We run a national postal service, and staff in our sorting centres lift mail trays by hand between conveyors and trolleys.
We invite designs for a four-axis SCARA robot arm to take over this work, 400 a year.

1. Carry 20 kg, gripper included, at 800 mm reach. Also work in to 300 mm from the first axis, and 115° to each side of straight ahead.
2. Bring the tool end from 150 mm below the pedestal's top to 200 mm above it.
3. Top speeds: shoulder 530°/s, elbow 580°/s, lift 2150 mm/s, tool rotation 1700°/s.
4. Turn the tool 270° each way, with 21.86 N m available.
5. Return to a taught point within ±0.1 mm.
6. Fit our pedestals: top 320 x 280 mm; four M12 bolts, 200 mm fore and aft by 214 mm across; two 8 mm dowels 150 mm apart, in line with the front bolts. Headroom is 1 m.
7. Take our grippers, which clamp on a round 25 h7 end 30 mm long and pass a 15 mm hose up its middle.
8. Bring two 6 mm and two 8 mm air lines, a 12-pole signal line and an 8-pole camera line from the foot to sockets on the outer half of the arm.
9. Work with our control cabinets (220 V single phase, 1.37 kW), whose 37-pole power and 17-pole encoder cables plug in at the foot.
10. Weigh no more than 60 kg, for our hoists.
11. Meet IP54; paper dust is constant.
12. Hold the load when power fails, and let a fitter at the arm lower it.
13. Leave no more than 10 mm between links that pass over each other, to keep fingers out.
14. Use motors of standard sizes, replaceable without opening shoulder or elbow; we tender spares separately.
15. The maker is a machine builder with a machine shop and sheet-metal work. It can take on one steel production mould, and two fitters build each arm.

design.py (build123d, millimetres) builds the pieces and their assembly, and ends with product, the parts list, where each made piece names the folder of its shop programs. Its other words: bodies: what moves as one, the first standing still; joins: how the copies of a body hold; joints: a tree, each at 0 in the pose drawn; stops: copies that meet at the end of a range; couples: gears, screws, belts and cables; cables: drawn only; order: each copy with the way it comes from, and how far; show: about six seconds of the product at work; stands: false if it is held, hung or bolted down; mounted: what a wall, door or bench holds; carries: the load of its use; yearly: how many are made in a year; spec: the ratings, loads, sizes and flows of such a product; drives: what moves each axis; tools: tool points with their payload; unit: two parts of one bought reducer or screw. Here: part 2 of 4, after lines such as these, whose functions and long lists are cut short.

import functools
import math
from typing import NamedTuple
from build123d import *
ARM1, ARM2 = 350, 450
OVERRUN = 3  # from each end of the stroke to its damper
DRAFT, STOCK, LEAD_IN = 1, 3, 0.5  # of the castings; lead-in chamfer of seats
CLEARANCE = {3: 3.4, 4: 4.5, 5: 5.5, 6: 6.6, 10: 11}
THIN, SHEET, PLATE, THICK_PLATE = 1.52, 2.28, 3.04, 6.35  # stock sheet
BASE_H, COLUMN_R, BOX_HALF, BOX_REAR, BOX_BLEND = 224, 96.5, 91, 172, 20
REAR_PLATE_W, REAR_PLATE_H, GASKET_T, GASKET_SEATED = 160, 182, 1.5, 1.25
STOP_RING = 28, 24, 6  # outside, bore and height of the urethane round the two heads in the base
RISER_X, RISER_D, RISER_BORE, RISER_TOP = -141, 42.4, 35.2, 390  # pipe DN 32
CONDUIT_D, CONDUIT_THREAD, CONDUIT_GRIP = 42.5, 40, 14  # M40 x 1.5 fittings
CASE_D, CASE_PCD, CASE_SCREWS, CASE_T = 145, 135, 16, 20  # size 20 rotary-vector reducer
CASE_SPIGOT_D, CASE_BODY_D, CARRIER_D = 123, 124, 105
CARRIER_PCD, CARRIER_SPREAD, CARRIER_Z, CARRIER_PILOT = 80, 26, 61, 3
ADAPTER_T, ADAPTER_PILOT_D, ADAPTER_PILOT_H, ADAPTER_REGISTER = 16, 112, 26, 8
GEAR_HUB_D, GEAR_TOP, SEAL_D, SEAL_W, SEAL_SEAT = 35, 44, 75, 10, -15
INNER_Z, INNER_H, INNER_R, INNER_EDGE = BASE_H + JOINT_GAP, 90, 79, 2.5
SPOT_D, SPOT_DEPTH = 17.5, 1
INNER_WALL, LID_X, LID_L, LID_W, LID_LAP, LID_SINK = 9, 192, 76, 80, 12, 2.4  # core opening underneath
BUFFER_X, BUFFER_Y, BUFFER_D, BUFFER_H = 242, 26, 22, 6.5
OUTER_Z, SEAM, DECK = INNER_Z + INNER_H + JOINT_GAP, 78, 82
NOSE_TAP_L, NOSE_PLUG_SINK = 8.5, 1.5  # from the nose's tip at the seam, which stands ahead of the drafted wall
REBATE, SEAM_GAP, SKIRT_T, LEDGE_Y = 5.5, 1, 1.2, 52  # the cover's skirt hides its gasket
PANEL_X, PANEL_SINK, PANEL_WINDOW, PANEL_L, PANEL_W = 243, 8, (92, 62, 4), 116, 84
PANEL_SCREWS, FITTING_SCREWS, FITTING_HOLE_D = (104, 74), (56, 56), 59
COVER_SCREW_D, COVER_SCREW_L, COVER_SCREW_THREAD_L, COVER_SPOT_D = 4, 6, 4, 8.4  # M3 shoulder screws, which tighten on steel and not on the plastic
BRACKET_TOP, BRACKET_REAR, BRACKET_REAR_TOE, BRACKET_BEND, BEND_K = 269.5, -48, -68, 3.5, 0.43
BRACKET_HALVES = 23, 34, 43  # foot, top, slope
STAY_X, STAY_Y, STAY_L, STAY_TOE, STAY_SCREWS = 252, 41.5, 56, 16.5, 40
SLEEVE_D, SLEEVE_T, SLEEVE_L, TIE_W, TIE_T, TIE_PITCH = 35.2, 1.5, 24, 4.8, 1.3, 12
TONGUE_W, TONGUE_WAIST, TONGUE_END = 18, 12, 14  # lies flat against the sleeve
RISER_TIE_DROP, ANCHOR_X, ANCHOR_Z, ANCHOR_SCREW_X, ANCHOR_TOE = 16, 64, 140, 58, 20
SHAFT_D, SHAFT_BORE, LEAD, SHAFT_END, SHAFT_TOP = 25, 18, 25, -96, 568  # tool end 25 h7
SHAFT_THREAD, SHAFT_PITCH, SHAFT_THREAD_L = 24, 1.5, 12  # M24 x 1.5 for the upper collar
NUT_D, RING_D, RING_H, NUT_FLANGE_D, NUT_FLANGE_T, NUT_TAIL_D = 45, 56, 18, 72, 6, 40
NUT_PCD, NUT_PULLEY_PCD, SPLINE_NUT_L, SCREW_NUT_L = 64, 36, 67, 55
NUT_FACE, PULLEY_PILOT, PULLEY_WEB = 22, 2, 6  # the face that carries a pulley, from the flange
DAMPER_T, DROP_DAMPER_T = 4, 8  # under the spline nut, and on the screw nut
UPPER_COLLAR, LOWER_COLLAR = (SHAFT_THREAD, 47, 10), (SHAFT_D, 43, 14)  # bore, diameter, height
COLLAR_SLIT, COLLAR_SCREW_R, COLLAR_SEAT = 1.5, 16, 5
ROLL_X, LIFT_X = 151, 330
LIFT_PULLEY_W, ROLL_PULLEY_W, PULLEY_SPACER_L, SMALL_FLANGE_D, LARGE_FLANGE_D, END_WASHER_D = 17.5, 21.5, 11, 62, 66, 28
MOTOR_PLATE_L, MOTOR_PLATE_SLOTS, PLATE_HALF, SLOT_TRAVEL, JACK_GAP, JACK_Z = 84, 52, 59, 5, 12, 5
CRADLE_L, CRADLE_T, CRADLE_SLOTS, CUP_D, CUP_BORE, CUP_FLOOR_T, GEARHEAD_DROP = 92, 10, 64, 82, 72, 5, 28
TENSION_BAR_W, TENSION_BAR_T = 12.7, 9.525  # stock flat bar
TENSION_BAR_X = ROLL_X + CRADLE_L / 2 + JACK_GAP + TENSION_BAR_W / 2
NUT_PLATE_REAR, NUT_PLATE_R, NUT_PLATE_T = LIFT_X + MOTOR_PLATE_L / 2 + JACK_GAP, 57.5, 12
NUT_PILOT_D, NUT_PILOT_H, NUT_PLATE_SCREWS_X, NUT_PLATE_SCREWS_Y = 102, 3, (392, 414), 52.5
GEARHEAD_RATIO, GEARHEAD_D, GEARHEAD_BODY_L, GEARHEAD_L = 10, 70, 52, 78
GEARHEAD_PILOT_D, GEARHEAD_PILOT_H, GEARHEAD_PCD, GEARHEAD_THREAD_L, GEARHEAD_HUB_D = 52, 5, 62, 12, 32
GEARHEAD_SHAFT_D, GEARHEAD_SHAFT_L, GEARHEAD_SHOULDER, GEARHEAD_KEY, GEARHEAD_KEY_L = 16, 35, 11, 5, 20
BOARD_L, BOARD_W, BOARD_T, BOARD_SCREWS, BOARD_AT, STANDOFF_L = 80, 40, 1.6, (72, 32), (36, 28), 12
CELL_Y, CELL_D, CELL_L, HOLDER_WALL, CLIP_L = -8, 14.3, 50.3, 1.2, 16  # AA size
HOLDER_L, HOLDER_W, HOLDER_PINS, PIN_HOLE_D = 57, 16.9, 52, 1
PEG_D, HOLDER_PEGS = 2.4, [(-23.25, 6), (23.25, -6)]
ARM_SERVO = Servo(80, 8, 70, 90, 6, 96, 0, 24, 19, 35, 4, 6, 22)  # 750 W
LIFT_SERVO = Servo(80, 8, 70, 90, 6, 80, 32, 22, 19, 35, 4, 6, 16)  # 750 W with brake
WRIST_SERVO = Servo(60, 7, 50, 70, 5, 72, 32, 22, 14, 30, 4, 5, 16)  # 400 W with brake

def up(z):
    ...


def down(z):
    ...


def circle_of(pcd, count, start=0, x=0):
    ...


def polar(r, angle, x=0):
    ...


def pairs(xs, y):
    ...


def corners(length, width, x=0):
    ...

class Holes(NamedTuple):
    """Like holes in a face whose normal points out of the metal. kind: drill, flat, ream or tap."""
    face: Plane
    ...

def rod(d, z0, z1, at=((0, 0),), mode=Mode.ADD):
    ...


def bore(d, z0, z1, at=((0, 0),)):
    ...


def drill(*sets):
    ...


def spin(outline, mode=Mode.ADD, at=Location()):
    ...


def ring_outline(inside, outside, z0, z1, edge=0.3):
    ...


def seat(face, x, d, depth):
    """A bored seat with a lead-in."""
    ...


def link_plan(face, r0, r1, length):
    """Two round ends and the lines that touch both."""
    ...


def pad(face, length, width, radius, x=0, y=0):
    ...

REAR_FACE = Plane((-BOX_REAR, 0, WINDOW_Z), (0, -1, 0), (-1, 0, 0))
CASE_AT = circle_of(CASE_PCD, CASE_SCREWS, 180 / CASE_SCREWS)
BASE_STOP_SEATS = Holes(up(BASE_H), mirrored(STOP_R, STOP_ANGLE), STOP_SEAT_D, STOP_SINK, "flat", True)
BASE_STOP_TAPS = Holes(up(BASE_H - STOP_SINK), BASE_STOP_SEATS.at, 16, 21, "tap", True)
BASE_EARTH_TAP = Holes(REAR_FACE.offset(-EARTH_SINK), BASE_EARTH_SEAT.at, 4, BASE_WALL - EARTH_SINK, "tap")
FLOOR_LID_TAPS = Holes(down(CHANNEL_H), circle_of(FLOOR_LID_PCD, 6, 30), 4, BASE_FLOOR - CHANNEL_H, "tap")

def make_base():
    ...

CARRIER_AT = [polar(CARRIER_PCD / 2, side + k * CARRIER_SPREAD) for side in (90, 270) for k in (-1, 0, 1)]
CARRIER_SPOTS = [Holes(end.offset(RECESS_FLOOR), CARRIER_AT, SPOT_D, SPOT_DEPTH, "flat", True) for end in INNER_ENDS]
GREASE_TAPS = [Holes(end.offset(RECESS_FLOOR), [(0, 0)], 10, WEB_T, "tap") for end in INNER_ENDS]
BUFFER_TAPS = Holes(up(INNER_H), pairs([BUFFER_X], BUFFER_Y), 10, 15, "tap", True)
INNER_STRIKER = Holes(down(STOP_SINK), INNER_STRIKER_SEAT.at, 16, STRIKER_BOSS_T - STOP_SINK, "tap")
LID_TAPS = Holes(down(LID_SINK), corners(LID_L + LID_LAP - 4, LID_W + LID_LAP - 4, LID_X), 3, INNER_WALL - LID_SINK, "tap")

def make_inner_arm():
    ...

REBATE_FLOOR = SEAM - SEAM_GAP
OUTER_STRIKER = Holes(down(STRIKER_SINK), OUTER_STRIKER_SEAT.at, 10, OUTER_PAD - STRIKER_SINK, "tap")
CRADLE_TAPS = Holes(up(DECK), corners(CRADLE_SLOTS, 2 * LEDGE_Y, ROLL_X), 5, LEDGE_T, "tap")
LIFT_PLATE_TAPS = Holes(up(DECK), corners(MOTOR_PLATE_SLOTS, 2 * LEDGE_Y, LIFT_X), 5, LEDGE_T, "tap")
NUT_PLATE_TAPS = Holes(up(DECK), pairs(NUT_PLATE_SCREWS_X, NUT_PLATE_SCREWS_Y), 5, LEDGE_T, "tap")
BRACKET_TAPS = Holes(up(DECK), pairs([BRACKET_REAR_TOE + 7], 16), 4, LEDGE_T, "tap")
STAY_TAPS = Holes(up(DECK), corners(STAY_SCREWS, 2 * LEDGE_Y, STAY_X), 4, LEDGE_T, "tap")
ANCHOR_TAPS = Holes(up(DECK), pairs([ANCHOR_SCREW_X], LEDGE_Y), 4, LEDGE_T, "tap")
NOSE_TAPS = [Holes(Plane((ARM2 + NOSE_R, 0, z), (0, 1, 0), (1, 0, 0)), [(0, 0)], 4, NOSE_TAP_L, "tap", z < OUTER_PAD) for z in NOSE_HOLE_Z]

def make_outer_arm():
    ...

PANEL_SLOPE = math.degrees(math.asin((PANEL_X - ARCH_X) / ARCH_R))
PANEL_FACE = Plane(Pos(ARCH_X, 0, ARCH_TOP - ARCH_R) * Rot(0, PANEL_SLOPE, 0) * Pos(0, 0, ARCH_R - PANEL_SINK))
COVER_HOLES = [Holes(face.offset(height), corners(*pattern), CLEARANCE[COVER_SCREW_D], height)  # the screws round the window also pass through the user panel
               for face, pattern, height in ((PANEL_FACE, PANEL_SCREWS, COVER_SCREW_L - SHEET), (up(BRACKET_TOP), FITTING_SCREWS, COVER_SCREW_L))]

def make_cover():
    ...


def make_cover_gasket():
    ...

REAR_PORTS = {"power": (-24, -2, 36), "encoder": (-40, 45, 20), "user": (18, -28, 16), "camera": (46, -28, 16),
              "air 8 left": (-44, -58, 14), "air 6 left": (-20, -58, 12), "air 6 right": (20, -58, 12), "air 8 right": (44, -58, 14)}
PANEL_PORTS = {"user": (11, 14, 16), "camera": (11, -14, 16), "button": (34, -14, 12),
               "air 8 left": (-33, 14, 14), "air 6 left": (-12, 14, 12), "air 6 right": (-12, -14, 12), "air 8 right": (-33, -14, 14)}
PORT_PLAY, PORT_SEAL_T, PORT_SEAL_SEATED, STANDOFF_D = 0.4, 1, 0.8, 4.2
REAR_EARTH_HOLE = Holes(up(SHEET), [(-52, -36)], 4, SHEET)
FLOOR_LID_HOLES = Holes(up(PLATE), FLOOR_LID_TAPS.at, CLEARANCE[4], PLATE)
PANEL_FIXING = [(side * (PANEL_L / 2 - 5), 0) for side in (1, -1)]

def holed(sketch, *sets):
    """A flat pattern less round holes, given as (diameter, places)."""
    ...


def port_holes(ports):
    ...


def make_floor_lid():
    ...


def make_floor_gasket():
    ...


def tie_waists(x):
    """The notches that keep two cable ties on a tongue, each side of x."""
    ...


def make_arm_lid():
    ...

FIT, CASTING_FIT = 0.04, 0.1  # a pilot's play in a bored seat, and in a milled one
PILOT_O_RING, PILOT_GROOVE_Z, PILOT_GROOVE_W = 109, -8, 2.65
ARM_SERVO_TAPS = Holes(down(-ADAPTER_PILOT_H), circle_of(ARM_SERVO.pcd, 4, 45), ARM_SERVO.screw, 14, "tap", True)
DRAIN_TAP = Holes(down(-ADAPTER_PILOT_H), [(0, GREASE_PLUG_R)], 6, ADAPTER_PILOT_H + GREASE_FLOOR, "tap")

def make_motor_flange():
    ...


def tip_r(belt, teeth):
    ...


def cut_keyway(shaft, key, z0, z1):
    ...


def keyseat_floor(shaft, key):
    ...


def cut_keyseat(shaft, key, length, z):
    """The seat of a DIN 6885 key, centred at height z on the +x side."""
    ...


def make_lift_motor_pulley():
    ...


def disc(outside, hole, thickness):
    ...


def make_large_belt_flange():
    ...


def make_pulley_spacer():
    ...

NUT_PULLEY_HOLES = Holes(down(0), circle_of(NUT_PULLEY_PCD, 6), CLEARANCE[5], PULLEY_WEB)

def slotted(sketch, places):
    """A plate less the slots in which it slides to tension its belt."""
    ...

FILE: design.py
# Gearhead cradle, tension bar, motor plate and nut bracket: each on its own middle, z = 0 on the deck
CUP_BOTTOM, CRADLE_SLOTS_AT = -GEARHEAD_DROP - CUP_FLOOR_T, corners(CRADLE_SLOTS, 2 * LEDGE_Y)
GEARHEAD_HOLES = Holes(down(CUP_BOTTOM), circle_of(GEARHEAD_PCD, 4, 45), CLEARANCE[5], CUP_FLOOR_T)
CRADLE_JACK_TAP = Holes(Plane((CRADLE_L / 2, 0, JACK_Z), (0, 1, 0), (1, 0, 0)), [(0, 0)], 5, (CRADLE_L - CUP_BORE) / 2 + 0.5, "tap")


def cradle_plan():
    return pad(up(0), CRADLE_L, 2 * PLATE_HALF, 5)


def make_gearhead_cradle():
    with BuildPart() as part:
        extrude(slotted(cradle_plan(), CRADLE_SLOTS_AT), CRADLE_T)
        rod(CUP_D, CUP_BOTTOM, 0)
        seat(up(CRADLE_T), 0, CUP_BORE, CRADLE_T + GEARHEAD_DROP)
        seat(up(-GEARHEAD_DROP), 0, GEARHEAD_PILOT_D, CUP_FLOOR_T)  # 52 H7
        drill(GEARHEAD_HOLES, CRADLE_JACK_TAP)
    return part.part


TENSION_BAR_HOLES = Holes(up(TENSION_BAR_T), pairs([0], LEDGE_Y), CLEARANCE[5], TENSION_BAR_T)


def make_tension_bar():
    """Bridges the deck's opening; the cradle's tension screw pushes on it."""
    with BuildPart() as part:
        Box(TENSION_BAR_W, 2 * PLATE_HALF, TENSION_BAR_T, align=(Align.CENTER, Align.CENTER, Align.MIN))
        drill(TENSION_BAR_HOLES)
    return part.part


LIFT_SERVO_TAPS = Holes(up(THICK_PLATE), circle_of(LIFT_SERVO.pcd, 4, 45), LIFT_SERVO.screw, THICK_PLATE, "tap")


def motor_plate_flat():
    return slotted(holed(pad(up(0), MOTOR_PLATE_L, 2 * PLATE_HALF, 4), (LIFT_SERVO.spigot + 0.3, [(0, 0)])), corners(MOTOR_PLATE_SLOTS, 2 * LEDGE_Y))


def make_motor_plate():
    with BuildPart() as part:
        extrude(motor_plate_flat(), THICK_PLATE)
        drill(LIFT_SERVO_TAPS)
    return part.part


NUT_PLATE_HOLES = Holes(up(NUT_PLATE_T), [(x - ARM2, y) for x, y in NUT_PLATE_TAPS.at], CLEARANCE[5], NUT_PLATE_T)
SCREW_NUT_TAPS = Holes(up(NUT_PLATE_T), circle_of(NUT_PCD, 6), 4, NUT_PLATE_T + NUT_PILOT_H, "tap")
NUT_PLATE_JACK_TAP = Holes(Plane((NUT_PLATE_REAR - ARM2, 0, JACK_Z), (0, -1, 0), (-1, 0, 0)), [(0, 0)], 5, 14, "tap", True)


def nut_bracket_plan():
    with BuildSketch() as plan:
        Circle(NUT_PLATE_R)
        Rectangle(ARM2 - NUT_PLATE_REAR, 2 * NUT_PLATE_R, align=(Align.MAX, Align.CENTER))
        fillet(plan.vertices().group_by(Axis.X)[0], 5)
    return plan.sketch


def make_nut_bracket():
    with BuildPart() as part:
        extrude(nut_bracket_plan(), NUT_PLATE_T)
        spin([(0, 0), (0, -NUT_PILOT_H), ((NUT_PILOT_D - FIT) / 2, -NUT_PILOT_H, LEAD_IN), ((NUT_PILOT_D - FIT) / 2, 0)])
        seat(up(NUT_PLATE_T), 0, RING_D, NUT_PLATE_T + NUT_PILOT_H)
        drill(NUT_PLATE_HOLES, SCREW_NUT_TAPS, NUT_PLATE_JACK_TAP)
    return part.part


# ======================================================================= stop collars

# The upper collar catches a falling load: it is screwed onto the shaft's thread, and its clamp screw only locks it.
# The lower one is clamped: a class 12.9 screw at 4.5 N m holds it on the degreased shaft with 3.4 kN, twice the lift's stall force
COLLAR_HEAD_D = 7.5
COLLAR_USER_TAPS = Holes(up(UPPER_COLLAR[-1]), pairs([0], 18), 4, UPPER_COLLAR[-1], "tap")


def collar_outline(bore_d, d, height):
    return ring_outline(bore_d, d, 0, height, LEAD_IN)


def collar_face(y, height):
    """Square to the clamp screw, at a distance y from the slit."""
    return Plane((0, y, height / 2), (1, 0, 0), (0, 1, 0))


def collar_notch(height):
    """The seat of the clamp screw's head, open to the rim."""
    with BuildSketch(collar_face(COLLAR_SEAT, height)) as notch:
        SlotCenterPoint((COLLAR_SCREW_R + 3, 0), (COLLAR_SCREW_R, 0), COLLAR_HEAD_D)
    return notch.sketch


def collar(bore_d, d, height, *user_holes):
    at = [(COLLAR_SCREW_R, 0)]
    with BuildPart() as part:
        spin(collar_outline(bore_d, d, height))
        Box(d, COLLAR_SLIT, 2 * height, align=(Align.MIN, Align.CENTER, Align.CENTER), mode=Mode.SUBTRACT)
        extrude(collar_notch(height), d / 2, mode=Mode.SUBTRACT)
        drill(Holes(collar_face(COLLAR_SEAT, height), at, CLEARANCE[4], COLLAR_SEAT), Holes(collar_face(0, height), at, 4, d / 2, "tap"), *user_holes)
    return part.part


def make_upper_collar():
    return collar(*UPPER_COLLAR, COLLAR_USER_TAPS)


def make_lower_collar():
    return collar(*LOWER_COLLAR)


# ======================================================================= user panel and harness bracket

def make_user_panel():
    with BuildPart() as part:
        extrude(holed(pad(up(0), PANEL_L, PANEL_W, 4), (CLEARANCE[COVER_SCREW_D], corners(*PANEL_SCREWS)), (CLEARANCE[3], PANEL_FIXING), *port_holes(PANEL_PORTS)), SHEET)
    return part.part


SLOPE_FACE = PANEL_FACE.offset(-SHEET)
BRACKET_TOP_TAPS = Holes(up(BRACKET_TOP), corners(*FITTING_SCREWS), 3, PLATE, "tap")
BRACKET_SLOPE_TAPS = Holes(SLOPE_FACE, corners(*PANEL_SCREWS) + PANEL_FIXING, 3, PLATE, "tap")
BRACKET_EARTH_HOLE = Holes(up(BRACKET_TOP), [(70, 0)], 4, PLATE)
BRACKET_FOOT_HOLES = Holes(up(DECK + PLATE), BRACKET_TAPS.at, CLEARANCE[4], PLATE)
FALL = math.tan(math.radians(PANEL_SLOPE))


class Leg(NamedTuple):
    """A flat stretch of a bent plate: its place, where it starts in the blank, its length, and the bend after it."""
    place: Location
    start: float
    length: float
    bend: float


def bend_allowance(angle):
    return math.radians(abs(angle)) * (BRACKET_BEND + BEND_K * PLATE)


def legs_along(points, bends):
    """The stretches of a plate whose middle follows a line of (x, z), with a bend at each corner."""
    line, half = [Vector(x, 0, z) for x, z in points], PLATE / 2
    legs, start, heading, before = [], 0, 0, 0
    for a, b, bend in zip(line, line[1:], (*bends, 0)):
        after = (BRACKET_BEND + half) * math.tan(math.radians(abs(bend) / 2))
        legs.append(Leg(Pos(a) * Rot(0, -heading, 0) * Pos(before - start, 0, -half), start, (b - a).length - before - after, bend))
        start, heading, before = start + legs[-1].length + bend_allowance(bend), heading + bend, after
    return legs


def angle_legs(toe, height):
    """A foot on z = 0, and an upright on x = 0."""
    return legs_along([(-toe, PLATE / 2), (0, PLATE / 2), (0, height)], [90])


def fold(flat, legs):
    for leg in legs:
        stretch = flat & Face.make_rect(leg.length, 4 * PLATE_HALF).moved(Pos(leg.start + leg.length / 2, 0))
        sheet = extrude(stretch, PLATE, dir=(0, 0, 1), mode=Mode.PRIVATE)
        add(sheet.moved(leg.place))
        if leg.bend:
            hinge = Axis((leg.start + leg.length, 0, PLATE + BRACKET_BEND if leg.bend > 0 else -BRACKET_BEND), (0, -math.copysign(1, leg.bend), 0))
            add(revolve(sheet.faces().group_by(Axis.X)[-1], hinge, abs(leg.bend), mode=Mode.PRIVATE).moved(leg.place))


def blank(side):
    """A flat pattern that is symmetric about its length, from the corners of one side."""
    Polygon(*[(s, -y) for s, y in side], *[(s, y) for s, y in side[::-1] if y], align=None)


def bracket_legs():
    """Foot, rear leg, top and slope."""
    half, slope = PLATE / 2, SLOPE_FACE.offset(-PLATE / 2)
    foot, top, rear, end = DECK + half, BRACKET_TOP - half, BRACKET_REAR + half, slope.from_local_coords((PANEL_L / 2 + 1, 0, 0))
    return legs_along([(BRACKET_REAR_TOE, foot), (rear, foot), (rear, top), (end.X - (top - end.Z) / FALL, top), (end.X, end.Z)], [90, -90, -PANEL_SLOPE])


def bracket_flat():
    _, rear, top, slope = bracket_legs()
    toe, narrow, wide = BRACKET_HALVES
    along = lambda leg, point: (leg.place.inverse() * Pos(point)).position.X
    with BuildSketch() as flat:
        blank([(0, toe), (rear.start + 20, toe), (rear.start + 50, narrow), (top.start + top.length - 60, narrow), (top.start + top.length - 20, wide), (slope.start + slope.length, wide)])
        fillet(flat.vertices(), 2)
        with Locations((along(top, (0, 0, BRACKET_TOP)), 0)):
            Circle((CONDUIT_THREAD + PORT_PLAY) / 2, mode=Mode.SUBTRACT)
        with Locations((along(slope, SLOPE_FACE.origin), 0)):
            RectangleRounded(PANEL_WINDOW[0] + 2, PANEL_WINDOW[1] - 4, 4, mode=Mode.SUBTRACT)
    return flat.sketch


def make_harness_bracket():
    with BuildPart() as part:
        fold(bracket_flat(), bracket_legs())
        drill(BRACKET_TOP_TAPS, BRACKET_SLOPE_TAPS, BRACKET_EARTH_HOLE, BRACKET_FOOT_HOLES)
    return part.part


# A stay stands along the arm under each edge of the bracket's slope, and braces it fore and aft; its gabled top fits either side
STAY_HOLES = Holes(up(PLATE), pairs([STAY_Y - LEDGE_Y], STAY_SCREWS / 2), CLEARANCE[4], PLATE)


def stay_legs():
    under = SLOPE_FACE.offset(-PLATE).origin
    return angle_legs(STAY_TOE, under.Z - (STAY_X - under.X) * FALL - DECK)


def stay_flat():
    _, leg = stay_legs()
    ridge, half = leg.start + leg.length, STAY_L / 2
    with BuildSketch() as flat:
        blank([(0, half), (ridge - half * FALL, half), (ridge, 0)])
        fillet(flat.vertices().group_by(Axis.X)[0], 3)
    return flat.sketch


def make_bracket_stay():
    with BuildPart() as part:
        fold(stay_flat(), stay_legs())
        drill(STAY_HOLES)
    return part.part


# The tie plate bridges the deck far below the swivel, so that the harness hangs free between them
TIE_PLATE_X = ANCHOR_X - (SLEEVE_D + PLATE) / 2
TIE_PLATE_HOLES = Holes(up(PLATE), pairs([TIE_PLATE_X - ANCHOR_SCREW_X], LEDGE_Y), CLEARANCE[4], PLATE)


def tie_plate_legs():
    return angle_legs(ANCHOR_TOE, ANCHOR_Z + TONGUE_END - DECK)


def tie_plate_flat():
    _, leg = tie_plate_legs()
    end = leg.start + leg.length
    with BuildSketch() as flat:
        blank([(0, PLATE_HALF), (leg.start + 12, PLATE_HALF), (end - 2 * TONGUE_END - 4, TONGUE_W / 2), (end, TONGUE_W / 2)])
        fillet(flat.vertices(), 3)
        tie_waists(end - TONGUE_END)
    return flat.sketch


def make_swivel_tie_plate():
    with BuildPart() as part:
        fold(tie_plate_flat(), tie_plate_legs())
        drill(TIE_PLATE_HOLES)
    return part.part


# ======================================================================= bought: fasteners

def hexagon(across, z0, z1, mode=Mode.ADD):
    with BuildSketch(up(z0)) as plan:
        RegularPolygon(across / 2, 6, major_radius=False)
    extrude(plan.sketch, z1 - z0, mode=mode)


def shank(d, length):
    return [(0, -length), (d / 2, -length, min(0.6, 0.12 * d))]


@functools.cache
def make_cap_screw(d, length):
    head, key = {4: (7, 3), 5: (8.5, 4), 6: (10, 5), 10: (16, 8), 16: (24, 14)}[d]
    with BuildPart() as part:
        spin([*shank(d, length), (d / 2, 0), (head / 2, 0), (head / 2, d, 0.08 * d), (0, d)])
        hexagon(key, 0.45 * d, d, Mode.SUBTRACT)
    return part.part


@functools.cache
def make_button_screw(d, length):
    key, r, height = {3: 2, 4: 2.5, 5: 3}[d], 0.95 * d, 0.55 * d
    with BuildPart() as part:
        spin([*shank(d, length), (d / 2, 0), (r, 0), (r, 0.15 * height), (0.9 * r, 0.4 * height), (0.42 * r, height), (0, height)])
        hexagon(key, 0.4 * height, height, Mode.SUBTRACT)
    return part.part


@functools.cache
def make_countersunk_screw(d, length):
    with BuildPart() as part:
        spin([*shank(d, length), (d / 2, -0.62 * d), (1.12 * d, 0), (0, 0)])
        hexagon({3: 2, 4: 2.5}[d], -0.44 * d, 0, Mode.SUBTRACT)
    return part.part


@functools.cache
def make_set_screw(d, length):
    with BuildPart() as part:
        spin([*shank(d, length), (d / 2, 0), (0, 0)])
        hexagon(d / 2, -0.39 * length, 0, Mode.SUBTRACT)
    return part.part


def make_cover_screw():
    r, head_r, head_h = COVER_SCREW_D / 2, 3.5, 2
    with BuildPart() as part:
        spin([*shank(3, COVER_SCREW_L + COVER_SCREW_THREAD_L), (1.5, -COVER_SCREW_L), (r, -COVER_SCREW_L), (r, 0), (head_r, 0), (head_r, head_h, 0.3), (0, head_h)])
        hexagon(2, 0.4, head_h, Mode.SUBTRACT)
    return part.part


JACK_L, JACK_HEAD, JACK_NUT = 16, 3.5, 2.5


def make_jack_screw():
    with BuildPart() as part:
        spin([*shank(5, JACK_L), (2.5, 0), (0, 0)])
        hexagon(8, 0, JACK_HEAD)
    return part.part


@functools.cache
def make_nut(d, across, height):
    with BuildPart() as part:
        hexagon(across, 0, height)
        bore(d, 0, height)
    return part.part


def make_earth_stud():
    return turned([(0, 0), (2, 0), (2, 10, 0.5), (0, 10)])


def make_earth_nut():
    with BuildPart() as part:
        hexagon(7, 0, 3.2)
        spin([(0, 3.2), (3.3, 3.2), (2.8, 5), (0, 5)])
        bore(4, 0, 5)
    return part.part


STANDOFF_THREAD_L = 5


def make_standoff():
    """Blind, so that it leaves no hole in the plate."""
    floor = STANDOFF_L - STANDOFF_THREAD_L - 1
    return turned([(0, 0), (STANDOFF_D / 2, 0), (STANDOFF_D / 2, STANDOFF_L), (1.5, STANDOFF_L), (1.5, floor), (0, floor)])


def tie_plan(grow):
    """Round the harness's sleeve and the waist of a tongue on +x."""
    r, back, half = SLEEVE_D / 2 + grow, SLEEVE_D / 2 + PLATE + grow, TONGUE_WAIST / 2 + grow / 2
    x, y = polar(r, math.degrees(math.atan2(half, back) + math.acos(r / math.hypot(half, back))))
    with BuildSketch(up(-TIE_W / 2)) as plan:
        with BuildLine():
            ThreePointArc((x, y), (-r, 0), (x, -y))
            Polyline((x, -y), (back, -half), (back, half), (x, y))
        make_face()
    return plan.sketch


def make_cable_tie():
    with BuildPart() as part:
        extrude(tie_plan(TIE_T) - tie_plan(0), TIE_W, dir=(0, 0, 1))
        with Locations((-SLEEVE_D / 2 - TIE_T / 2, 0, 0)):
            Box(5, 6, 7.5, align=(Align.MAX, Align.CENTER, Align.CENTER))
    return part.part


BUFFER_STUD_L = 12


def make_stop_buffer(d, height, stud):
    with BuildPart() as part:
        spin([*shank(stud, BUFFER_STUD_L), (stud / 2, 0), (d / 2, 0), (d / 2, height, 1), (0, height)])
        hexagon(5, height - 4, height, Mode.SUBTRACT)
    return part.part


def make_key(size, length):
    with BuildPart() as part:
        with BuildSketch(Plane.YZ):
            SlotOverall(length, size, rotation=90)
        extrude(amount=size)
    return part.part


def key_place(shaft, key, z):
    return Pos(keyseat_floor(shaft, key), 0, z)


def make_o_ring(inside, cord=2):
    with BuildPart() as part:
        Torus((inside + cord) / 2, cord / 2)
    return part.part


def turned(outline):
    with BuildPart() as part:
        spin(outline)
    return part.part


def make_lip_seal(inside, outside, width):
    lip, r = inside / 2, outside / 2
    return turned([(lip - 0.2, 1.2), (lip + 1, 0), (r, 0, 0.4), (r, width), (r - 1.5, width), (r - 1.5, 2), (lip + 2.5, 2), (lip + 2.5, width - 2), (lip + 0.8, width - 2)])


# ======================================================================= bought: servo motors
# z = 0 is the flange's face; the shaft points to +z and the body to -z

RUN = 0.05  # play between the parts of a bought unit
SOCKET_D, SOCKET_L, PLUG_L = 12, 10, 32  # M12 sockets
ENCODER_D, BRAKE_ENCODER_D, END_THREAD_L = 46, 56, 13


def octagon(across, z0, z1):
    with BuildSketch(up(z0)) as plan:
        RegularPolygon(across / 2, 8, major_radius=False, rotation=22.5)
    extrude(plan.sketch, z1 - z0)


def servo_sockets(servo):
    """Power and encoder socket: on the end of an arm motor, on the side of one with a brake."""
    rear = -servo.stator - servo.brake
    if not servo.brake:
        return [Pos(-31.5, 0, rear) * Rot(180, 0, 0), Pos(0, 0, rear - servo.encoder) * Rot(180, 0, 0)]
    return [Pos(-r, 0, z) * Rot(0, -90, 0) for r, z in ((servo.square / 2, rear + servo.brake / 2), (BRAKE_ENCODER_D / 2 + 2, rear - servo.encoder / 2))]


def add_socket(place):
    spin([(0, -4), (SOCKET_D / 2, -4), (SOCKET_D / 2, SOCKET_L, 0.5), (4, SOCKET_L), (4, 4), (0, 4)], at=place)


def rotor_outline(servo, play=0):
    """Journals and magnet drum, inside the stator."""
    journal, drum = servo.shaft / 2 + 1.5 + play, servo.square / 4 + 8 * play
    return [(0, 6 - servo.stator - play), (journal - 3, 6 - servo.stator - play), (journal - 3, 18 - servo.stator - play), (drum, 18 - servo.stator - play), (drum, play - 16), (journal, play - 16), (journal, servo.shoulder)]


def make_servo_stator(servo):
    with BuildPart() as part:
        extrude(pad(down(0), servo.square, servo.square, servo.square / 8), servo.flange)
        octagon(servo.square - 1, -servo.stator, -servo.flange)
        spin([(0, 0), ((servo.spigot - FIT) / 2, 0), ((servo.spigot - FIT) / 2, 3, 0.3), (0, 3)])
        spin([*rotor_outline(servo, RUN), (0, servo.shoulder)], Mode.SUBTRACT)
        bore(CLEARANCE[servo.screw], -servo.flange, 0, circle_of(servo.pcd, 4, 45))
        if not servo.brake:
            add_socket(servo_sockets(servo)[0])
    return part.part


def make_servo_rotor(servo):
    r = servo.shaft / 2 - 0.005  # h6
    with BuildPart() as part:
        spin([*rotor_outline(servo), (r, servo.shoulder), (r, servo.shaft_l, LEAD_IN), (0, servo.shaft_l)])
        cut_keyseat(servo.shaft, servo.key, servo.key_l, servo_key_z(servo))
        bore(5, servo.shaft_l - END_THREAD_L, servo.shaft_l)
    return part.part


def servo_key_z(servo):
    return servo.shaft_l - 2 - servo.key_l / 2


def make_servo_brake(servo):
    with BuildPart() as part:
        octagon(servo.square - 1, -servo.stator - servo.brake, -servo.stator)
        add_socket(servo_sockets(servo)[0])
    return part.part


def make_servo_encoder(servo):
    front = -servo.stator - servo.brake
    r = (BRAKE_ENCODER_D if servo.brake else ENCODER_D) / 2
    with BuildPart() as part:
        spin([(0, front), (0, front - servo.encoder), (r, front - servo.encoder, 2), (r, front)])
        add_socket(servo_sockets(servo)[1])
    return part.part


def make_plug(thread=SOCKET_D):
    r = thread / 2
    return turned([(r, 2), (r + 1.5, 2, 0.5), (r + 1.5, 14, 0.5), (r + 0.5, 14), (r + 0.5, 25), (r - 1.5, PLUG_L), (0, PLUG_L), (0, SOCKET_L), (r, SOCKET_L)])


# ======================================================================= bought: planetary gearhead
# z = 0 is the output face; the shaft points to +z

GEARHEAD_KEY_Z, HUB_SCREW_Z = GEARHEAD_SHOULDER + THIN + ROLL_PULLEY_W / 2, servo_key_z(WRIST_SERVO) - GEARHEAD_L
HUB_SCREW = Holes(Plane((GEARHEAD_HUB_D / 2, 0, HUB_SCREW_Z), (0, 1, 0), (1, 0, 0)), [(0, 0)], 5, 7)
GEARHEAD_MOTOR_AT, SUN_R, SUN_TOP, PLANETS_Z = circle_of(WRIST_SERVO.pcd, 4, 45), 5, -34, (-44, -26)


def planet_carrier(play=0):
    (bottom, top), disc_r, journal = PLANETS_Z, 28 + 8 * play, 12.5 + play
    return [(disc_r, bottom - play), (disc_r, top + play), (journal, top + play), (journal, GEARHEAD_SHOULDER)]


def make_gearhead_case():
    pilot, room, recess_z = (GEARHEAD_PILOT_D - FIT) / 2, GEARHEAD_HUB_D / 2 + RUN, 3.5 - GEARHEAD_L
    with BuildPart() as part:
        spin([(0, -GEARHEAD_BODY_L), (GEARHEAD_D / 2, -GEARHEAD_BODY_L, 1), (GEARHEAD_D / 2, 0, LEAD_IN), (pilot, 0), (pilot, GEARHEAD_PILOT_H, LEAD_IN), (0, GEARHEAD_PILOT_H)])
        extrude(pad(up(-GEARHEAD_L), WRIST_SERVO.square, WRIST_SERVO.square, WRIST_SERVO.square / 8), GEARHEAD_L - GEARHEAD_BODY_L)
        spin([(0, -GEARHEAD_L), (WRIST_SERVO.spigot / 2, -GEARHEAD_L), (WRIST_SERVO.spigot / 2, recess_z), (room, recess_z), (room, PLANETS_Z[0] - RUN), *planet_carrier(RUN), (0, GEARHEAD_SHOULDER)], Mode.SUBTRACT)
        bore(5, -GEARHEAD_THREAD_L, 0, GEARHEAD_HOLES.at)
        bore(5, -GEARHEAD_L, GEARHEAD_THREAD_L - GEARHEAD_L, GEARHEAD_MOTOR_AT)
        drill(Holes(HUB_SCREW.face.offset(GEARHEAD_D / 2), HUB_SCREW.at, 8, GEARHEAD_D / 2 + 1))  # the way in for the hub's screw
    return part.part


def make_gearhead_shaft():
    r = GEARHEAD_SHAFT_D / 2 - 0.005  # h6
    with BuildPart() as part:
        spin([(0, SUN_TOP + 1), (SUN_R + 0.2, SUN_TOP + 1), (SUN_R + 0.2, PLANETS_Z[0]), *planet_carrier(), (r, GEARHEAD_SHOULDER), (r, GEARHEAD_SHAFT_L, LEAD_IN), (0, GEARHEAD_SHAFT_L)])
        cut_keyseat(GEARHEAD_SHAFT_D, GEARHEAD_KEY, GEARHEAD_KEY_L, GEARHEAD_KEY_Z)
        bore(5, GEARHEAD_SHAFT_L - END_THREAD_L, GEARHEAD_SHAFT_L)
    return part.part


def make_gearhead_hub():
    """The sun gear, with the hub that takes the motor's shaft."""
    mouth, floor, top = WRIST_SERVO.shoulder + 1 - GEARHEAD_L, WRIST_SERVO.shaft_l + 1 - GEARHEAD_L, PLANETS_Z[0] - 0.5
    with BuildPart() as part:
        spin([(0, floor), (WRIST_SERVO.shaft / 2, floor), (WRIST_SERVO.shaft / 2, mouth, LEAD_IN), (GEARHEAD_HUB_D / 2, mouth), (GEARHEAD_HUB_D / 2, top), (SUN_R, top), (SUN_R, SUN_TOP), (0, SUN_TOP)])
        cut_keyway(WRIST_SERVO.shaft, WRIST_SERVO.key, mouth, floor)
        drill(HUB_SCREW)
    return part.part


# ======================================================================= bought: rotary-vector reducer

MAIN_BEARING, MAIN_BEARING_Z = (96, 114, 10), (13, 38)
CASE_BOTTOM, CASE_TOP, OUTPUT_SEAL = ADAPTER_T - ADAPTER_REGISTER + 0.5, 56, (CARRIER_D, 118, 6)
CASE_O_RING, CASE_O_RING_Z, CARRIER_O_RING = 120, 12, 30
CARRIER_THREAD_L, GEAR_SEAT = 21, ARM_SERVO.shaft_l - ADAPTER_PILOT_H


def gland(inside, z):
    """The groove of a 2 mm O-ring in a face at height z."""
    return [(inside / 2, z), (inside / 2, z - 1.5), (inside / 2 + 2.7, z - 1.5), (inside / 2 + 2.7, z)]


def make_reducer_case():
    spigot, seat_r, pins = (CASE_SPIGOT_D - FIT) / 2, MAIN_BEARING[1] / 2, 53
    lower, upper = MAIN_BEARING_Z[0] + MAIN_BEARING[2], MAIN_BEARING_Z[1]
    with BuildPart() as part:
        spin([(seat_r, CASE_BOTTOM), (spigot, CASE_BOTTOM, LEAD_IN), (spigot, CASE_O_RING_Z - 1.35), (CASE_O_RING / 2, CASE_O_RING_Z - 1.35), (CASE_O_RING / 2, CASE_O_RING_Z + 1.35),
              (spigot, CASE_O_RING_Z + 1.35), (spigot, ADAPTER_T), (CASE_D / 2, ADAPTER_T, LEAD_IN), (CASE_D / 2, ADAPTER_T + CASE_T, LEAD_IN), (CASE_BODY_D / 2, ADAPTER_T + CASE_T),
              (CASE_BODY_D / 2, CASE_TOP, LEAD_IN), (OUTPUT_SEAL[1] / 2, CASE_TOP), (OUTPUT_SEAL[1] / 2, CASE_TOP - OUTPUT_SEAL[2]), (seat_r, CASE_TOP - OUTPUT_SEAL[2]),
              (seat_r, upper), (pins, upper), (pins, lower), (seat_r, lower)])
        bore(CLEARANCE[6], ADAPTER_T, ADAPTER_T + CASE_T, CASE_AT)
    return part.part


def make_reducer_carrier():
    journal, r = MAIN_BEARING[0] / 2 - RUN, (CARRIER_D - FIT) / 2
    lower, upper = MAIN_BEARING_Z[0] - RUN, MAIN_BEARING_Z[1] + MAIN_BEARING[2] + RUN
    with BuildPart() as part:
        spin([(GEAR_HUB_D / 2 + 1, 1), (journal - 2, 1), (journal - 2, 9), (r, 9), (r, lower), (journal, lower), (journal, upper), (r, upper), (r, CARRIER_Z, LEAD_IN), (11, CARRIER_Z),
              (11, GEAR_SEAT + 6), (GEAR_HUB_D / 2 + 1, GEAR_SEAT + 6)])
        spin(gland(CARRIER_O_RING, CARRIER_Z), Mode.SUBTRACT)
        bore(10, CARRIER_Z - CARRIER_THREAD_L, CARRIER_Z, CARRIER_AT)
    return part.part


def make_input_gear():
    bottom = ARM_SERVO.shoulder + 1 - ADAPTER_PILOT_H
    with BuildPart() as part:
        spin([(ARM_SERVO.shaft / 2, bottom, LEAD_IN), (GEAR_HUB_D / 2, bottom, 1), (GEAR_HUB_D / 2, GEAR_SEAT + 5, 1), (10, GEAR_SEAT + 5), (10, GEAR_TOP, LEAD_IN),
              (CLEARANCE[5] / 2, GEAR_TOP), (CLEARANCE[5] / 2, GEAR_SEAT), (ARM_SERVO.shaft / 2, GEAR_SEAT)])
        cut_keyway(ARM_SERVO.shaft, ARM_SERVO.key, bottom, GEAR_SEAT)
    return part.part


# ======================================================================= bought: ball screw spline

SPLINE_GROOVES, GROOVE_R, SCREW_GROOVE_R = circle_of(SHAFT_D + 1.2, 4, 45), 1.6, 2
SHAFT_L, HELIX_START, HELIX_TURNS = SHAFT_TOP - SHAFT_END, 45, 24


def make_shaft():
    """z = 0 is the tool end: 25 h7, with a flat for the tool's set screw, by which J4's zero is also set; J3's is set by a gauge between lower collar and damper."""
    r, helix_end, thread_start = SHAFT_D / 2 - 0.005, HELIX_START + HELIX_TURNS * LEAD, SHAFT_L - SHAFT_THREAD_L
    with BuildPart() as turn:
        rod(2 * r, 0, LEAD)
        with BuildSketch(Plane.XZ) as ball:
            with Locations((r + 0.6, 0)):
                Circle(SCREW_GROOVE_R)
        groove = sweep(ball.sketch, Helix(LEAD, LEAD, r, mode=Mode.PRIVATE), is_frenet=True, mode=Mode.PRIVATE)
        for z in (-LEAD / 2, LEAD / 2):
            add(groove.moved(Pos(0, 0, z) * Rot(0, 0, 200)), mode=Mode.SUBTRACT)
    with BuildPart() as part:
        spin([(0, 0), (r, 0, 1), (r, HELIX_START), (0, HELIX_START)])
        with Locations(*[(0, 0, HELIX_START + k * LEAD) for k in range(HELIX_TURNS)]):
            add(turn.part)
        spin([(0, helix_end), (r, helix_end), (r, thread_start), (SHAFT_THREAD / 2, thread_start), (SHAFT_THREAD / 2, SHAFT_L, LEAD_IN), (0, SHAFT_L)])
        bore(SHAFT_BORE, 0, SHAFT_L)
        bore(2 * GROOVE_R, 0, SHAFT_L, SPLINE_GROOVES)
        with Locations((-r, 0, 15)):
            Box(1, 10, 10, mode=Mode.SUBTRACT)
    return part.part


def make_nut_ring():
    """The flanged outer ring of a nut's support bearing; z = 0 is the flange's seat."""
    inside, outside = NUT_D / 2 + RUN, (RING_D - FIT) / 2
    with BuildPart() as part:
        spin([(inside, -NUT_FLANGE_T), (NUT_FLANGE_D / 2, -NUT_FLANGE_T, LEAD_IN), (NUT_FLANGE_D / 2, 0), (outside, 0), (outside, RING_H, LEAD_IN), (inside, RING_H),
              (inside, 12 + RUN), (inside + 2, 12 + RUN), (inside + 2, -RUN), (inside, -RUN)])
        bore(CLEARANCE[4], -NUT_FLANGE_T, 0, SCREW_NUT_TAPS.at)
    return part.part


def make_rotary_nut(length, splined):
    r, inside, tail = (NUT_D - FIT) / 2, SHAFT_D / 2 + RUN, NUT_FACE - length
    with BuildPart() as part:
        spin([(inside, tail), (NUT_TAIL_D / 2, tail, LEAD_IN), (NUT_TAIL_D / 2, -NUT_FLANGE_T - 2), (r, -NUT_FLANGE_T - 2), (r, 0), (r + 2, 0), (r + 2, 12), (r, 12), (r, NUT_FACE, 0.3), (inside, NUT_FACE)])
        if splined:  # the rows of balls
            rod(2 * (GROOVE_R - RUN), tail + 2, NUT_FACE - 2, SPLINE_GROOVES)
        bore(5, NUT_FACE - 9, NUT_FACE, NUT_PULLEY_HOLES.at)
    return part.part


def make_damper(thickness):
    return disc(NUT_TAIL_D - 1, SHAFT_D + 1, thickness)


def make_belt(belt, teeth_a, teeth_b, distance):
    a, b = tip_r(belt, teeth_a), tip_r(belt, teeth_b)
    with BuildPart() as part:
        extrude(link_plan(up(0), a + belt.back, b + belt.back, distance) - link_plan(up(0), a, b, distance), belt.width, dir=(0, 0, 1))
    return part.part


# ======================================================================= bought: conduit fittings and connectors

FITTING_BORE, FITTING_NUT_D, GLAND_H, CONDUIT_SOCKET = 34, 58, 44, 20
SWIVEL_H, SWIVEL_TUBE_D, SWIVEL_BEND_R, SWIVEL_ANGLE, SWIVEL_NUT_L = 16, 44, 32, 45, 33
SWIVEL_BASE_H, SWIVEL_THREAD_L, SWIVEL_HEX, GLAND_HEX = 10, 10, 50, 52
SWIVEL_BEND = Axis((-SWIVEL_BEND_R, 0, SWIVEL_H), (0, -1, 0))
SWIVEL_MOUTH = Pos(SWIVEL_BEND.position) * Rot(0, -SWIVEL_ANGLE, 0) * Pos(SWIVEL_BEND_R, 0, 0)
BULKHEAD_BACK, BULKHEAD_THREAD_L, LOCK_NUT_H = 18, 10, 5
INNER_THREAD = {36: 33, 20: 17, 16: SOCKET_D, 12: SOCKET_D}  # of the plug on a fitting's back, by the fitting's thread


def port_flange(thread):
    """The diameter of a connector's flange, and of the sealing washer under any fitting."""
    return thread + (8 if thread >= 20 else 4)


def make_conduit_gland():
    r, socket = FITTING_NUT_D / 2, CONDUIT_D / 2 + 0.1
    with BuildPart() as part:
        hexagon(GLAND_HEX, 0, 9)
        spin([(0, 9), (r - 4, 9), (r - 4, 12), (r, 12, 1), (r, GLAND_H, 4), (socket, GLAND_H), (socket, GLAND_H - CONDUIT_SOCKET), (0, GLAND_H - CONDUIT_SOCKET)])
        bore(FITTING_BORE, 0, GLAND_H)
        bore(CONDUIT_THREAD, 0, CONDUIT_GRIP)
    return part.part


def swivel_journal(play=0):
    """The foot of the sleeve, with the rib that keeps it in the base."""
    r = SWIVEL_TUBE_D / 2 + play
    return [(0, 2 - play), (r, 2 - play), (r, 4 - play), (r + 1, 4 - play), (r + 1, 7 + play), (r, 7 + play), (r, SWIVEL_BASE_H + 0.2), (0, SWIVEL_BASE_H + 0.2)]


def make_swivel_base():
    with BuildPart() as part:
        hexagon(SWIVEL_HEX, 0, SWIVEL_BASE_H)
        spin([(0, -12), (CONDUIT_THREAD / 2, -12, 1), (CONDUIT_THREAD / 2, 0), (0, 0)])
        spin(swivel_journal(0.1), Mode.SUBTRACT)
        bore(FITTING_BORE, -12, SWIVEL_BASE_H)
    return part.part


def make_swivel_sleeve():
    """Its hexagon stands clear of the cover, and draws the elbow in without turning it."""
    with BuildPart() as part:
        spin(swivel_journal())
        hexagon(SWIVEL_HEX, SWIVEL_BASE_H + 0.2, SWIVEL_H)
        bore(FITTING_BORE, 0, SWIVEL_H)
        bore(CONDUIT_THREAD, SWIVEL_H - SWIVEL_THREAD_L - 1, SWIVEL_H)
    return part.part


def make_swivel_elbow():
    inside, r, nut, socket = FITTING_BORE / 2, SWIVEL_TUBE_D / 2, FITTING_NUT_D / 2, CONDUIT_D / 2 + 0.1
    with BuildPart() as part:
        with BuildSketch(up(SWIVEL_H)) as tube:
            Circle(r)
            Circle(inside, mode=Mode.SUBTRACT)
        revolve(tube.sketch, SWIVEL_BEND, SWIVEL_ANGLE)
        spin([(inside, SWIVEL_H - SWIVEL_THREAD_L), (CONDUIT_THREAD / 2, SWIVEL_H - SWIVEL_THREAD_L, 1), (CONDUIT_THREAD / 2, SWIVEL_H), (inside, SWIVEL_H)])
        spin([(inside, 0), (r, 0), (r + 2, 3), (nut, 3, 1.5), (nut, SWIVEL_NUT_L, 3), (socket, SWIVEL_NUT_L), (socket, SWIVEL_NUT_L - CONDUIT_SOCKET), (inside, SWIVEL_NUT_L - CONDUIT_SOCKET)], at=SWIVEL_MOUTH)
    return part.part


def make_connector(thread, out, *rings):
    """A round feed-through connector with its rings of pins and its key; z = 0 is the panel's face."""
    r, back, flange, floor = thread / 2, INNER_THREAD[thread] / 2, port_flange(thread) / 2, out / 3
    with BuildPart() as part:
        spin([(0, -BULKHEAD_BACK), (back, -BULKHEAD_BACK), (back, -BULKHEAD_THREAD_L), (r, -BULKHEAD_THREAD_L, 0.5), (r, 0), (flange, 0), (flange, 2.5, 0.5), (r, 2.5), (r, out, 0.5),
              (r - 1.5, out), (r - 1.5, floor), (0, floor)])
        for k, pins in enumerate(rings):
            rod(thread / 20, floor, out - 2, circle_of((r - 3.5) * 2 * (1 - k / 3), pins))
        rod(1.6, floor, out, [(0, r - 1.5)])
    return part.part

def make_air_fitting(thread, tube):
    """A push-in bulkhead union; z = 0 is the underside of its flange."""
    r, hole = thread / 2, tube / 2 + 0.05
    with BuildPart() as part:
        hexagon(thread + 3, 0, 4)
        spin([(0, -BULKHEAD_BACK), (r - 1, -BULKHEAD_BACK), (r - 1, -BULKHEAD_THREAD_L), (r, -BULKHEAD_THREAD_L, 0.5), (r, 6), (hole + 1, 6), (hole + 1, 7.5), (r, 7.5), (r, 9, 0.5), (0, 9)])
        bore(2 * hole, -BULKHEAD_BACK, 9)
    return part.part


def make_port_seal(thread):
    return disc(port_flange(thread), thread, PORT_SEAL_T)


def make_brake_button():
    return turned([(0, -BULKHEAD_BACK), (6, -BULKHEAD_BACK, 0.5), (6, 0), (9, 0), (9, 4, 1), (7, 4), (7, 9, 2), (0, 9)])


LUG_T, LUG_L, LUG_BARREL = 0.8, 15, 4.4


def make_earth_lug():
    with BuildPart() as part:
        with BuildSketch():
            Circle(4)
            Rectangle(LUG_L - 4, 3, align=(Align.MIN, Align.CENTER))
            Circle(2.15, mode=Mode.SUBTRACT)
        extrude(amount=LUG_T)
        with Locations(Pos(LUG_L - 3.5, 0, LUG_BARREL / 2 + 0.2) * Rot(0, 90, 0)):
            Cylinder(LUG_BARREL / 2, 7)
    return part.part


CELL_Z = 2 * HOLDER_WALL + CELL_D / 2


def make_battery_holder():
    """A tray with two sprung contacts and their pins, and a clip that reaches past the cell's middle."""
    on_board, r = (Align.CENTER, Align.CENTER, Align.MIN), CELL_D / 2
    with BuildPart() as part:
        with Locations(Pos(0, 0, CELL_Z) * Rot(0, 90, 0)):
            Cylinder(r + HOLDER_WALL, CLIP_L)
            Cylinder(r, CLIP_L, mode=Mode.SUBTRACT)
        with Locations((0, 0, CELL_Z + 2.5)):
            Box(CLIP_L, 2 * CELL_D, CELL_D, align=on_board, mode=Mode.SUBTRACT)
        Box(HOLDER_L, HOLDER_W, HOLDER_WALL + 0.2, align=on_board)
        for side in (1, -1):
            with Locations((side * (HOLDER_L - HOLDER_WALL) / 2, 0)):
                Box(HOLDER_WALL, HOLDER_W, CELL_Z + 5, align=on_board)
            with Locations(Pos(side * (HOLDER_L + CELL_L) / 4, 0, CELL_Z) * Rot(0, 90, 0)):
                Cylinder(3.5, (HOLDER_L - CELL_L) / 2)
            rod(PIN_HOLE_D - 0.2, -2 * BOARD_T, 0, [(side * HOLDER_PINS / 2, 0)])
        rod(PEG_D, -BOARD_T, 0, HOLDER_PEGS)
    return part.part


def make_battery():
    return turned([(0, 0), (CELL_D / 2, 0, 0.4), (CELL_D / 2, CELL_L - 1.2, 0.4), (2.55, CELL_L - 1.2), (2.55, CELL_L), (0, CELL_L)])


# ======================================================================= places

ROBOT = Rot(0, 0, -90)  # the stretched arm points to -y
INNER = ROBOT * Pos(0, 0, INNER_Z)
OUTER = ROBOT * Pos(ARM1, 0, OUTER_Z)
FLIP, TURN = Rot(180, 0, 0), Rot(0, 0, 180)
DRIVES = [ROBOT * Pos(0, 0, BASE_H), OUTER * FLIP]  # J1, J2
ARM_MOTORS = [drive * Pos(0, 0, -ADAPTER_PILOT_H) for drive in DRIVES]
LIFT_PLATE, CRADLE, TENSION_BAR = (OUTER * Pos(x, 0, DECK) for x in (LIFT_X, ROLL_X, TENSION_BAR_X))
LIFT_MOTOR, GEARHEAD = LIFT_PLATE * Pos(0, 0, THICK_PLATE) * FLIP, CRADLE * Pos(0, 0, -GEARHEAD_DROP) * FLIP
WRIST_MOTOR = GEARHEAD * Pos(0, 0, -GEARHEAD_L)
LIFT_PULLEY, ROLL_PULLEY = LIFT_MOTOR * Pos(0, 0, LIFT_SERVO.shoulder + PULLEY_SPACER_L + THIN), GEARHEAD * Pos(0, 0, GEARHEAD_SHOULDER + THIN)
QUILL, NUT_BRACKET = OUTER * Pos(ARM2, 0), OUTER * Pos(ARM2, 0, DECK)
SCREW_NUT = NUT_BRACKET * Pos(0, 0, NUT_PLATE_T) * FLIP
DAMPER_Z = NUT_FACE - SPLINE_NUT_L - DAMPER_T
COLLARS = [QUILL * Pos(0, 0, z - size[-1]) * Rot(0, 0, 90) for z, size in ((SHAFT_TOP, UPPER_COLLAR), (DAMPER_Z - OVERRUN, LOWER_COLLAR))]
END_WASHERS = [LIFT_PULLEY * Pos(0, 0, LIFT_PULLEY_W + THIN), ROLL_PULLEY * Pos(0, 0, ROLL_PULLEY_W + THIN)]
BRACKET_SEATS = [OUTER * place for taps in (BRACKET_TAPS, STAY_TAPS, ANCHOR_TAPS) for place in taps.seats(PLATE)]
JACKS = [NUT_BRACKET * NUT_PLATE_JACK_TAP.seats()[0], CRADLE * CRADLE_JACK_TAP.seats()[0]]  # J3, J4
SLIDE_SEATS = [OUTER * place for taps, t in ((LIFT_PLATE_TAPS, THICK_PLATE), (CRADLE_TAPS, CRADLE_T)) for place in taps.seats(t)]
STAYS = [OUTER * Pos(STAY_X, side * STAY_Y, DECK) * Rot(0, 0, -side * 90) for side in (1, -1)]
REAR_PLATE = ROBOT * REAR_FACE.location * Pos(0, 0, GASKET_SEATED)
BOARD = REAR_PLATE * Pos(*BOARD_AT, SHEET - STANDOFF_L) * Rot(0, 0, 90) * FLIP
RISER = ROBOT * Pos(RISER_X, 0, BASE_H + GASKET_SEATED)
ANCHORS = [RISER * Pos(0, 0, -RISER_TIE_DROP) * Rot(0, 0, 90), OUTER * Pos(ANCHOR_X, 0, ANCHOR_Z) * TURN]
GLAND = ROBOT * Pos(RISER_X, 0, RISER_TOP - CONDUIT_GRIP)
FLOOR_LID = ROBOT * FLOOR_LID_TAPS.face.location * Pos(0, 0, GASKET_SEATED)
SWIVEL_SEAT = OUTER * Pos(0, 0, BRACKET_TOP)
SWIVEL = SWIVEL_SEAT * Pos(0, 0, PORT_SEAL_SEATED)
PANEL = OUTER * PANEL_FACE.location
PANEL_SEATS = [PANEL * Pos(x, y) for x, y in PANEL_FIXING]
PORTS = {**{f"rear {name}": REAR_PLATE * Pos(x, y, SHEET + PORT_SEAL_SEATED) for name, (x, y, _) in REAR_PORTS.items()},
         **{f"panel {name}": PANEL * Pos(x, y, PORT_SEAL_SEATED) for name, (x, y, _) in PANEL_PORTS.items()}}
SOCKETS = [[motor * socket for socket in servo_sockets(servo)] for motor, servo in zip([*ARM_MOTORS, LIFT_MOTOR, WRIST_MOTOR], (ARM_SERVO, ARM_SERVO, LIFT_SERVO, WRIST_SERVO))]  # J1 to J4
STUDS = [REAR_PLATE * REAR_EARTH_HOLE.seats()[0] * FLIP, OUTER * BRACKET_EARTH_HOLE.seats()[0] * FLIP]
LUGS = [STUDS[0] * Pos(0, 0, SHEET) * Rot(0, 0, -90), STUDS[1] * Pos(0, 0, PLATE) * Rot(0, 0, -90), ROBOT * BASE_EARTH_TAP.seats()[0] * Rot(0, 0, 90)]
PANEL_NUT_H = 4


def ports(*words):
    return [place for name, place in PORTS.items() if any(word in name for word in words)]


def beneath(places):
    """From under a fitting's flange to the panel's face."""
    return [place * Pos(0, 0, -PORT_SEAL_SEATED) for place in places]


def behind(places):
    return [place * Pos(0, 0, -SHEET) * FLIP for place in beneath(places)]


def plugged(places):
    """From under a fitting's flange to the plug on its back."""
    return [place * Pos(0, 0, SOCKET_L - BULKHEAD_BACK) * FLIP for place in places]


def each(places, piece):
    return [place * piece for place in places]


def over(frames, *places):
    """The same places in each of several frames."""
    return [frame * place for frame in frames for place in places]


def lifted(*heights):
    return [Pos(0, 0, z) for z in heights]


if __name__ == "__main__":
    assembly = Compound(children=[
        ROBOT * make_base(),  # Base-1
        INNER * make_inner_arm(),  # Inner arm-1
        OUTER * make_outer_arm(),  # Outer arm-1
        OUTER * make_cover(),  # Cover-1
        OUTER * Pos(0, 0, REBATE_FLOOR) * make_cover_gasket(),  # Cover gasket-1
        *each(over([OUTER], *[place for holes in COVER_HOLES for place in holes.seats()]), make_cover_screw()),  # Cover screw
        OUTER * NOSE_TAPS[1].seats(-NOSE_PLUG_SINK)[0] * make_set_screw(4, 6),  # Nose plug-1
        INNER * Pos(LID_X, 0, LID_SINK) * FLIP * make_arm_lid(),  # Arm lid-1
        *each(over([INNER], *LID_TAPS.seats(SHEET - 0.1)), make_countersunk_screw(3, 8)),  # Lid screw
        ROBOT * FLOOR_LID_TAPS.face.location * make_floor_gasket(),  # Floor gasket-1
        FLOOR_LID * make_floor_lid(),  # Floor lid-1
        *each(over([FLOOR_LID], *FLOOR_LID_HOLES.seats(-0.1)), make_countersunk_screw(4, 12)),  # Floor screw
        *each(over([ROBOT], *BASE_STOP_SEATS.seats()), disc(*STOP_RING)),  # Shoulder buffer
        *each(over([INNER], *BUFFER_TAPS.seats()), make_stop_buffer(BUFFER_D, BUFFER_H, 10)),  # Elbow buffer
        *each([INNER * INNER_STRIKER.seats()[0], *over([ROBOT], *BASE_STOP_TAPS.seats())], make_cap_screw(16, 20)),  # Shoulder striker
        OUTER * OUTER_STRIKER.seats()[0] * make_cap_screw(10, 12),  # Striker screw-1

        *each(DRIVES, make_motor_flange()),  # Motor flange
        *each(over(DRIVES, *lifted(SEAL_SEAT)), make_lip_seal(GEAR_HUB_D, SEAL_D, SEAL_W)),  # Input seal
        *each(over(DRIVES, *lifted(PILOT_GROOVE_Z)), make_o_ring(PILOT_O_RING)),  # Pilot O-ring
        *each(over(DRIVES, *DRAIN_TAP.seats()), make_set_screw(6, 8)),  # Drain plug
        *each(ARM_MOTORS, make_servo_stator(ARM_SERVO)),  # Arm motor stator
        *each(ARM_MOTORS, make_servo_rotor(ARM_SERVO)),  # Arm motor rotor
        *each(ARM_MOTORS, make_servo_encoder(ARM_SERVO)),  # Arm motor encoder
        *each(over(ARM_MOTORS, key_place(ARM_SERVO.shaft, ARM_SERVO.key, servo_key_z(ARM_SERVO))), make_key(ARM_SERVO.key, ARM_SERVO.key_l)),  # Arm motor key
        *each(over(DRIVES, *ARM_SERVO_TAPS.seats(ARM_SERVO.flange)), make_cap_screw(6, 20)),  # Arm motor screw
        *each(DRIVES, make_reducer_case()),  # Reducer case
        *each(DRIVES, make_reducer_carrier()),  # Reducer carrier
        *each(DRIVES, make_input_gear()),  # Input gear
        *each(over(DRIVES, *lifted(*MAIN_BEARING_Z)), turned(ring_outline(*MAIN_BEARING[:2], 0, MAIN_BEARING[2]))),  # Main bearing
        *each(over(DRIVES, Pos(0, 0, CASE_TOP) * FLIP), make_lip_seal(*OUTPUT_SEAL)),  # Output seal
        *each(over(DRIVES, *lifted(CASE_O_RING_Z)), make_o_ring(CASE_O_RING)),  # Case O-ring
        *each(over(DRIVES, *lifted(CARRIER_Z - 0.5)), make_o_ring(CARRIER_O_RING)),  # Carrier O-ring
        *each(over(DRIVES, *lifted(GEAR_TOP)), make_cap_screw(5, 45)),  # Gear screw
        *each(over(DRIVES, *[Pos(x, y, ADAPTER_T + CASE_T) for x, y in CASE_AT]), make_cap_screw(6, 50)),  # Case screw
        *each(over([INNER], *[place for spots in CARRIER_SPOTS for place in spots.seats(-SPOT_DEPTH)]), make_cap_screw(10, 35)),  # Carrier screw
        *each(over([INNER], *[tap.seats()[0] for tap in GREASE_TAPS]), make_set_screw(10, 10)),  # Grease plug

        LIFT_PLATE * make_motor_plate(),  # Motor plate-1
        LIFT_MOTOR * make_servo_stator(LIFT_SERVO),  # Lift motor stator-1
        LIFT_MOTOR * make_servo_rotor(LIFT_SERVO),  # Lift motor rotor-1
        LIFT_MOTOR * make_servo_brake(LIFT_SERVO),  # Lift motor brake-1
        LIFT_MOTOR * make_servo_encoder(LIFT_SERVO),  # Lift motor encoder-1
        LIFT_MOTOR * key_place(LIFT_SERVO.shaft, LIFT_SERVO.key, servo_key_z(LIFT_SERVO)) * make_key(LIFT_SERVO.key, LIFT_SERVO.key_l),  # Lift motor key-1
        *each(over([LIFT_PLATE], *LIFT_SERVO_TAPS.seats(LIFT_SERVO.flange)), make_cap_screw(6, 16)),  # Lift motor screw
        LIFT_MOTOR * Pos(0, 0, LIFT_SERVO.shoulder) * make_pulley_spacer(),  # Pulley spacer-1
        LIFT_PULLEY * make_lift_motor_pulley(),  # Lift motor pulley-1
        *each(over([LIFT_PULLEY], *lifted(-THIN, LIFT_PULLEY_W)), make_large_belt_flange()),  # Large belt flange
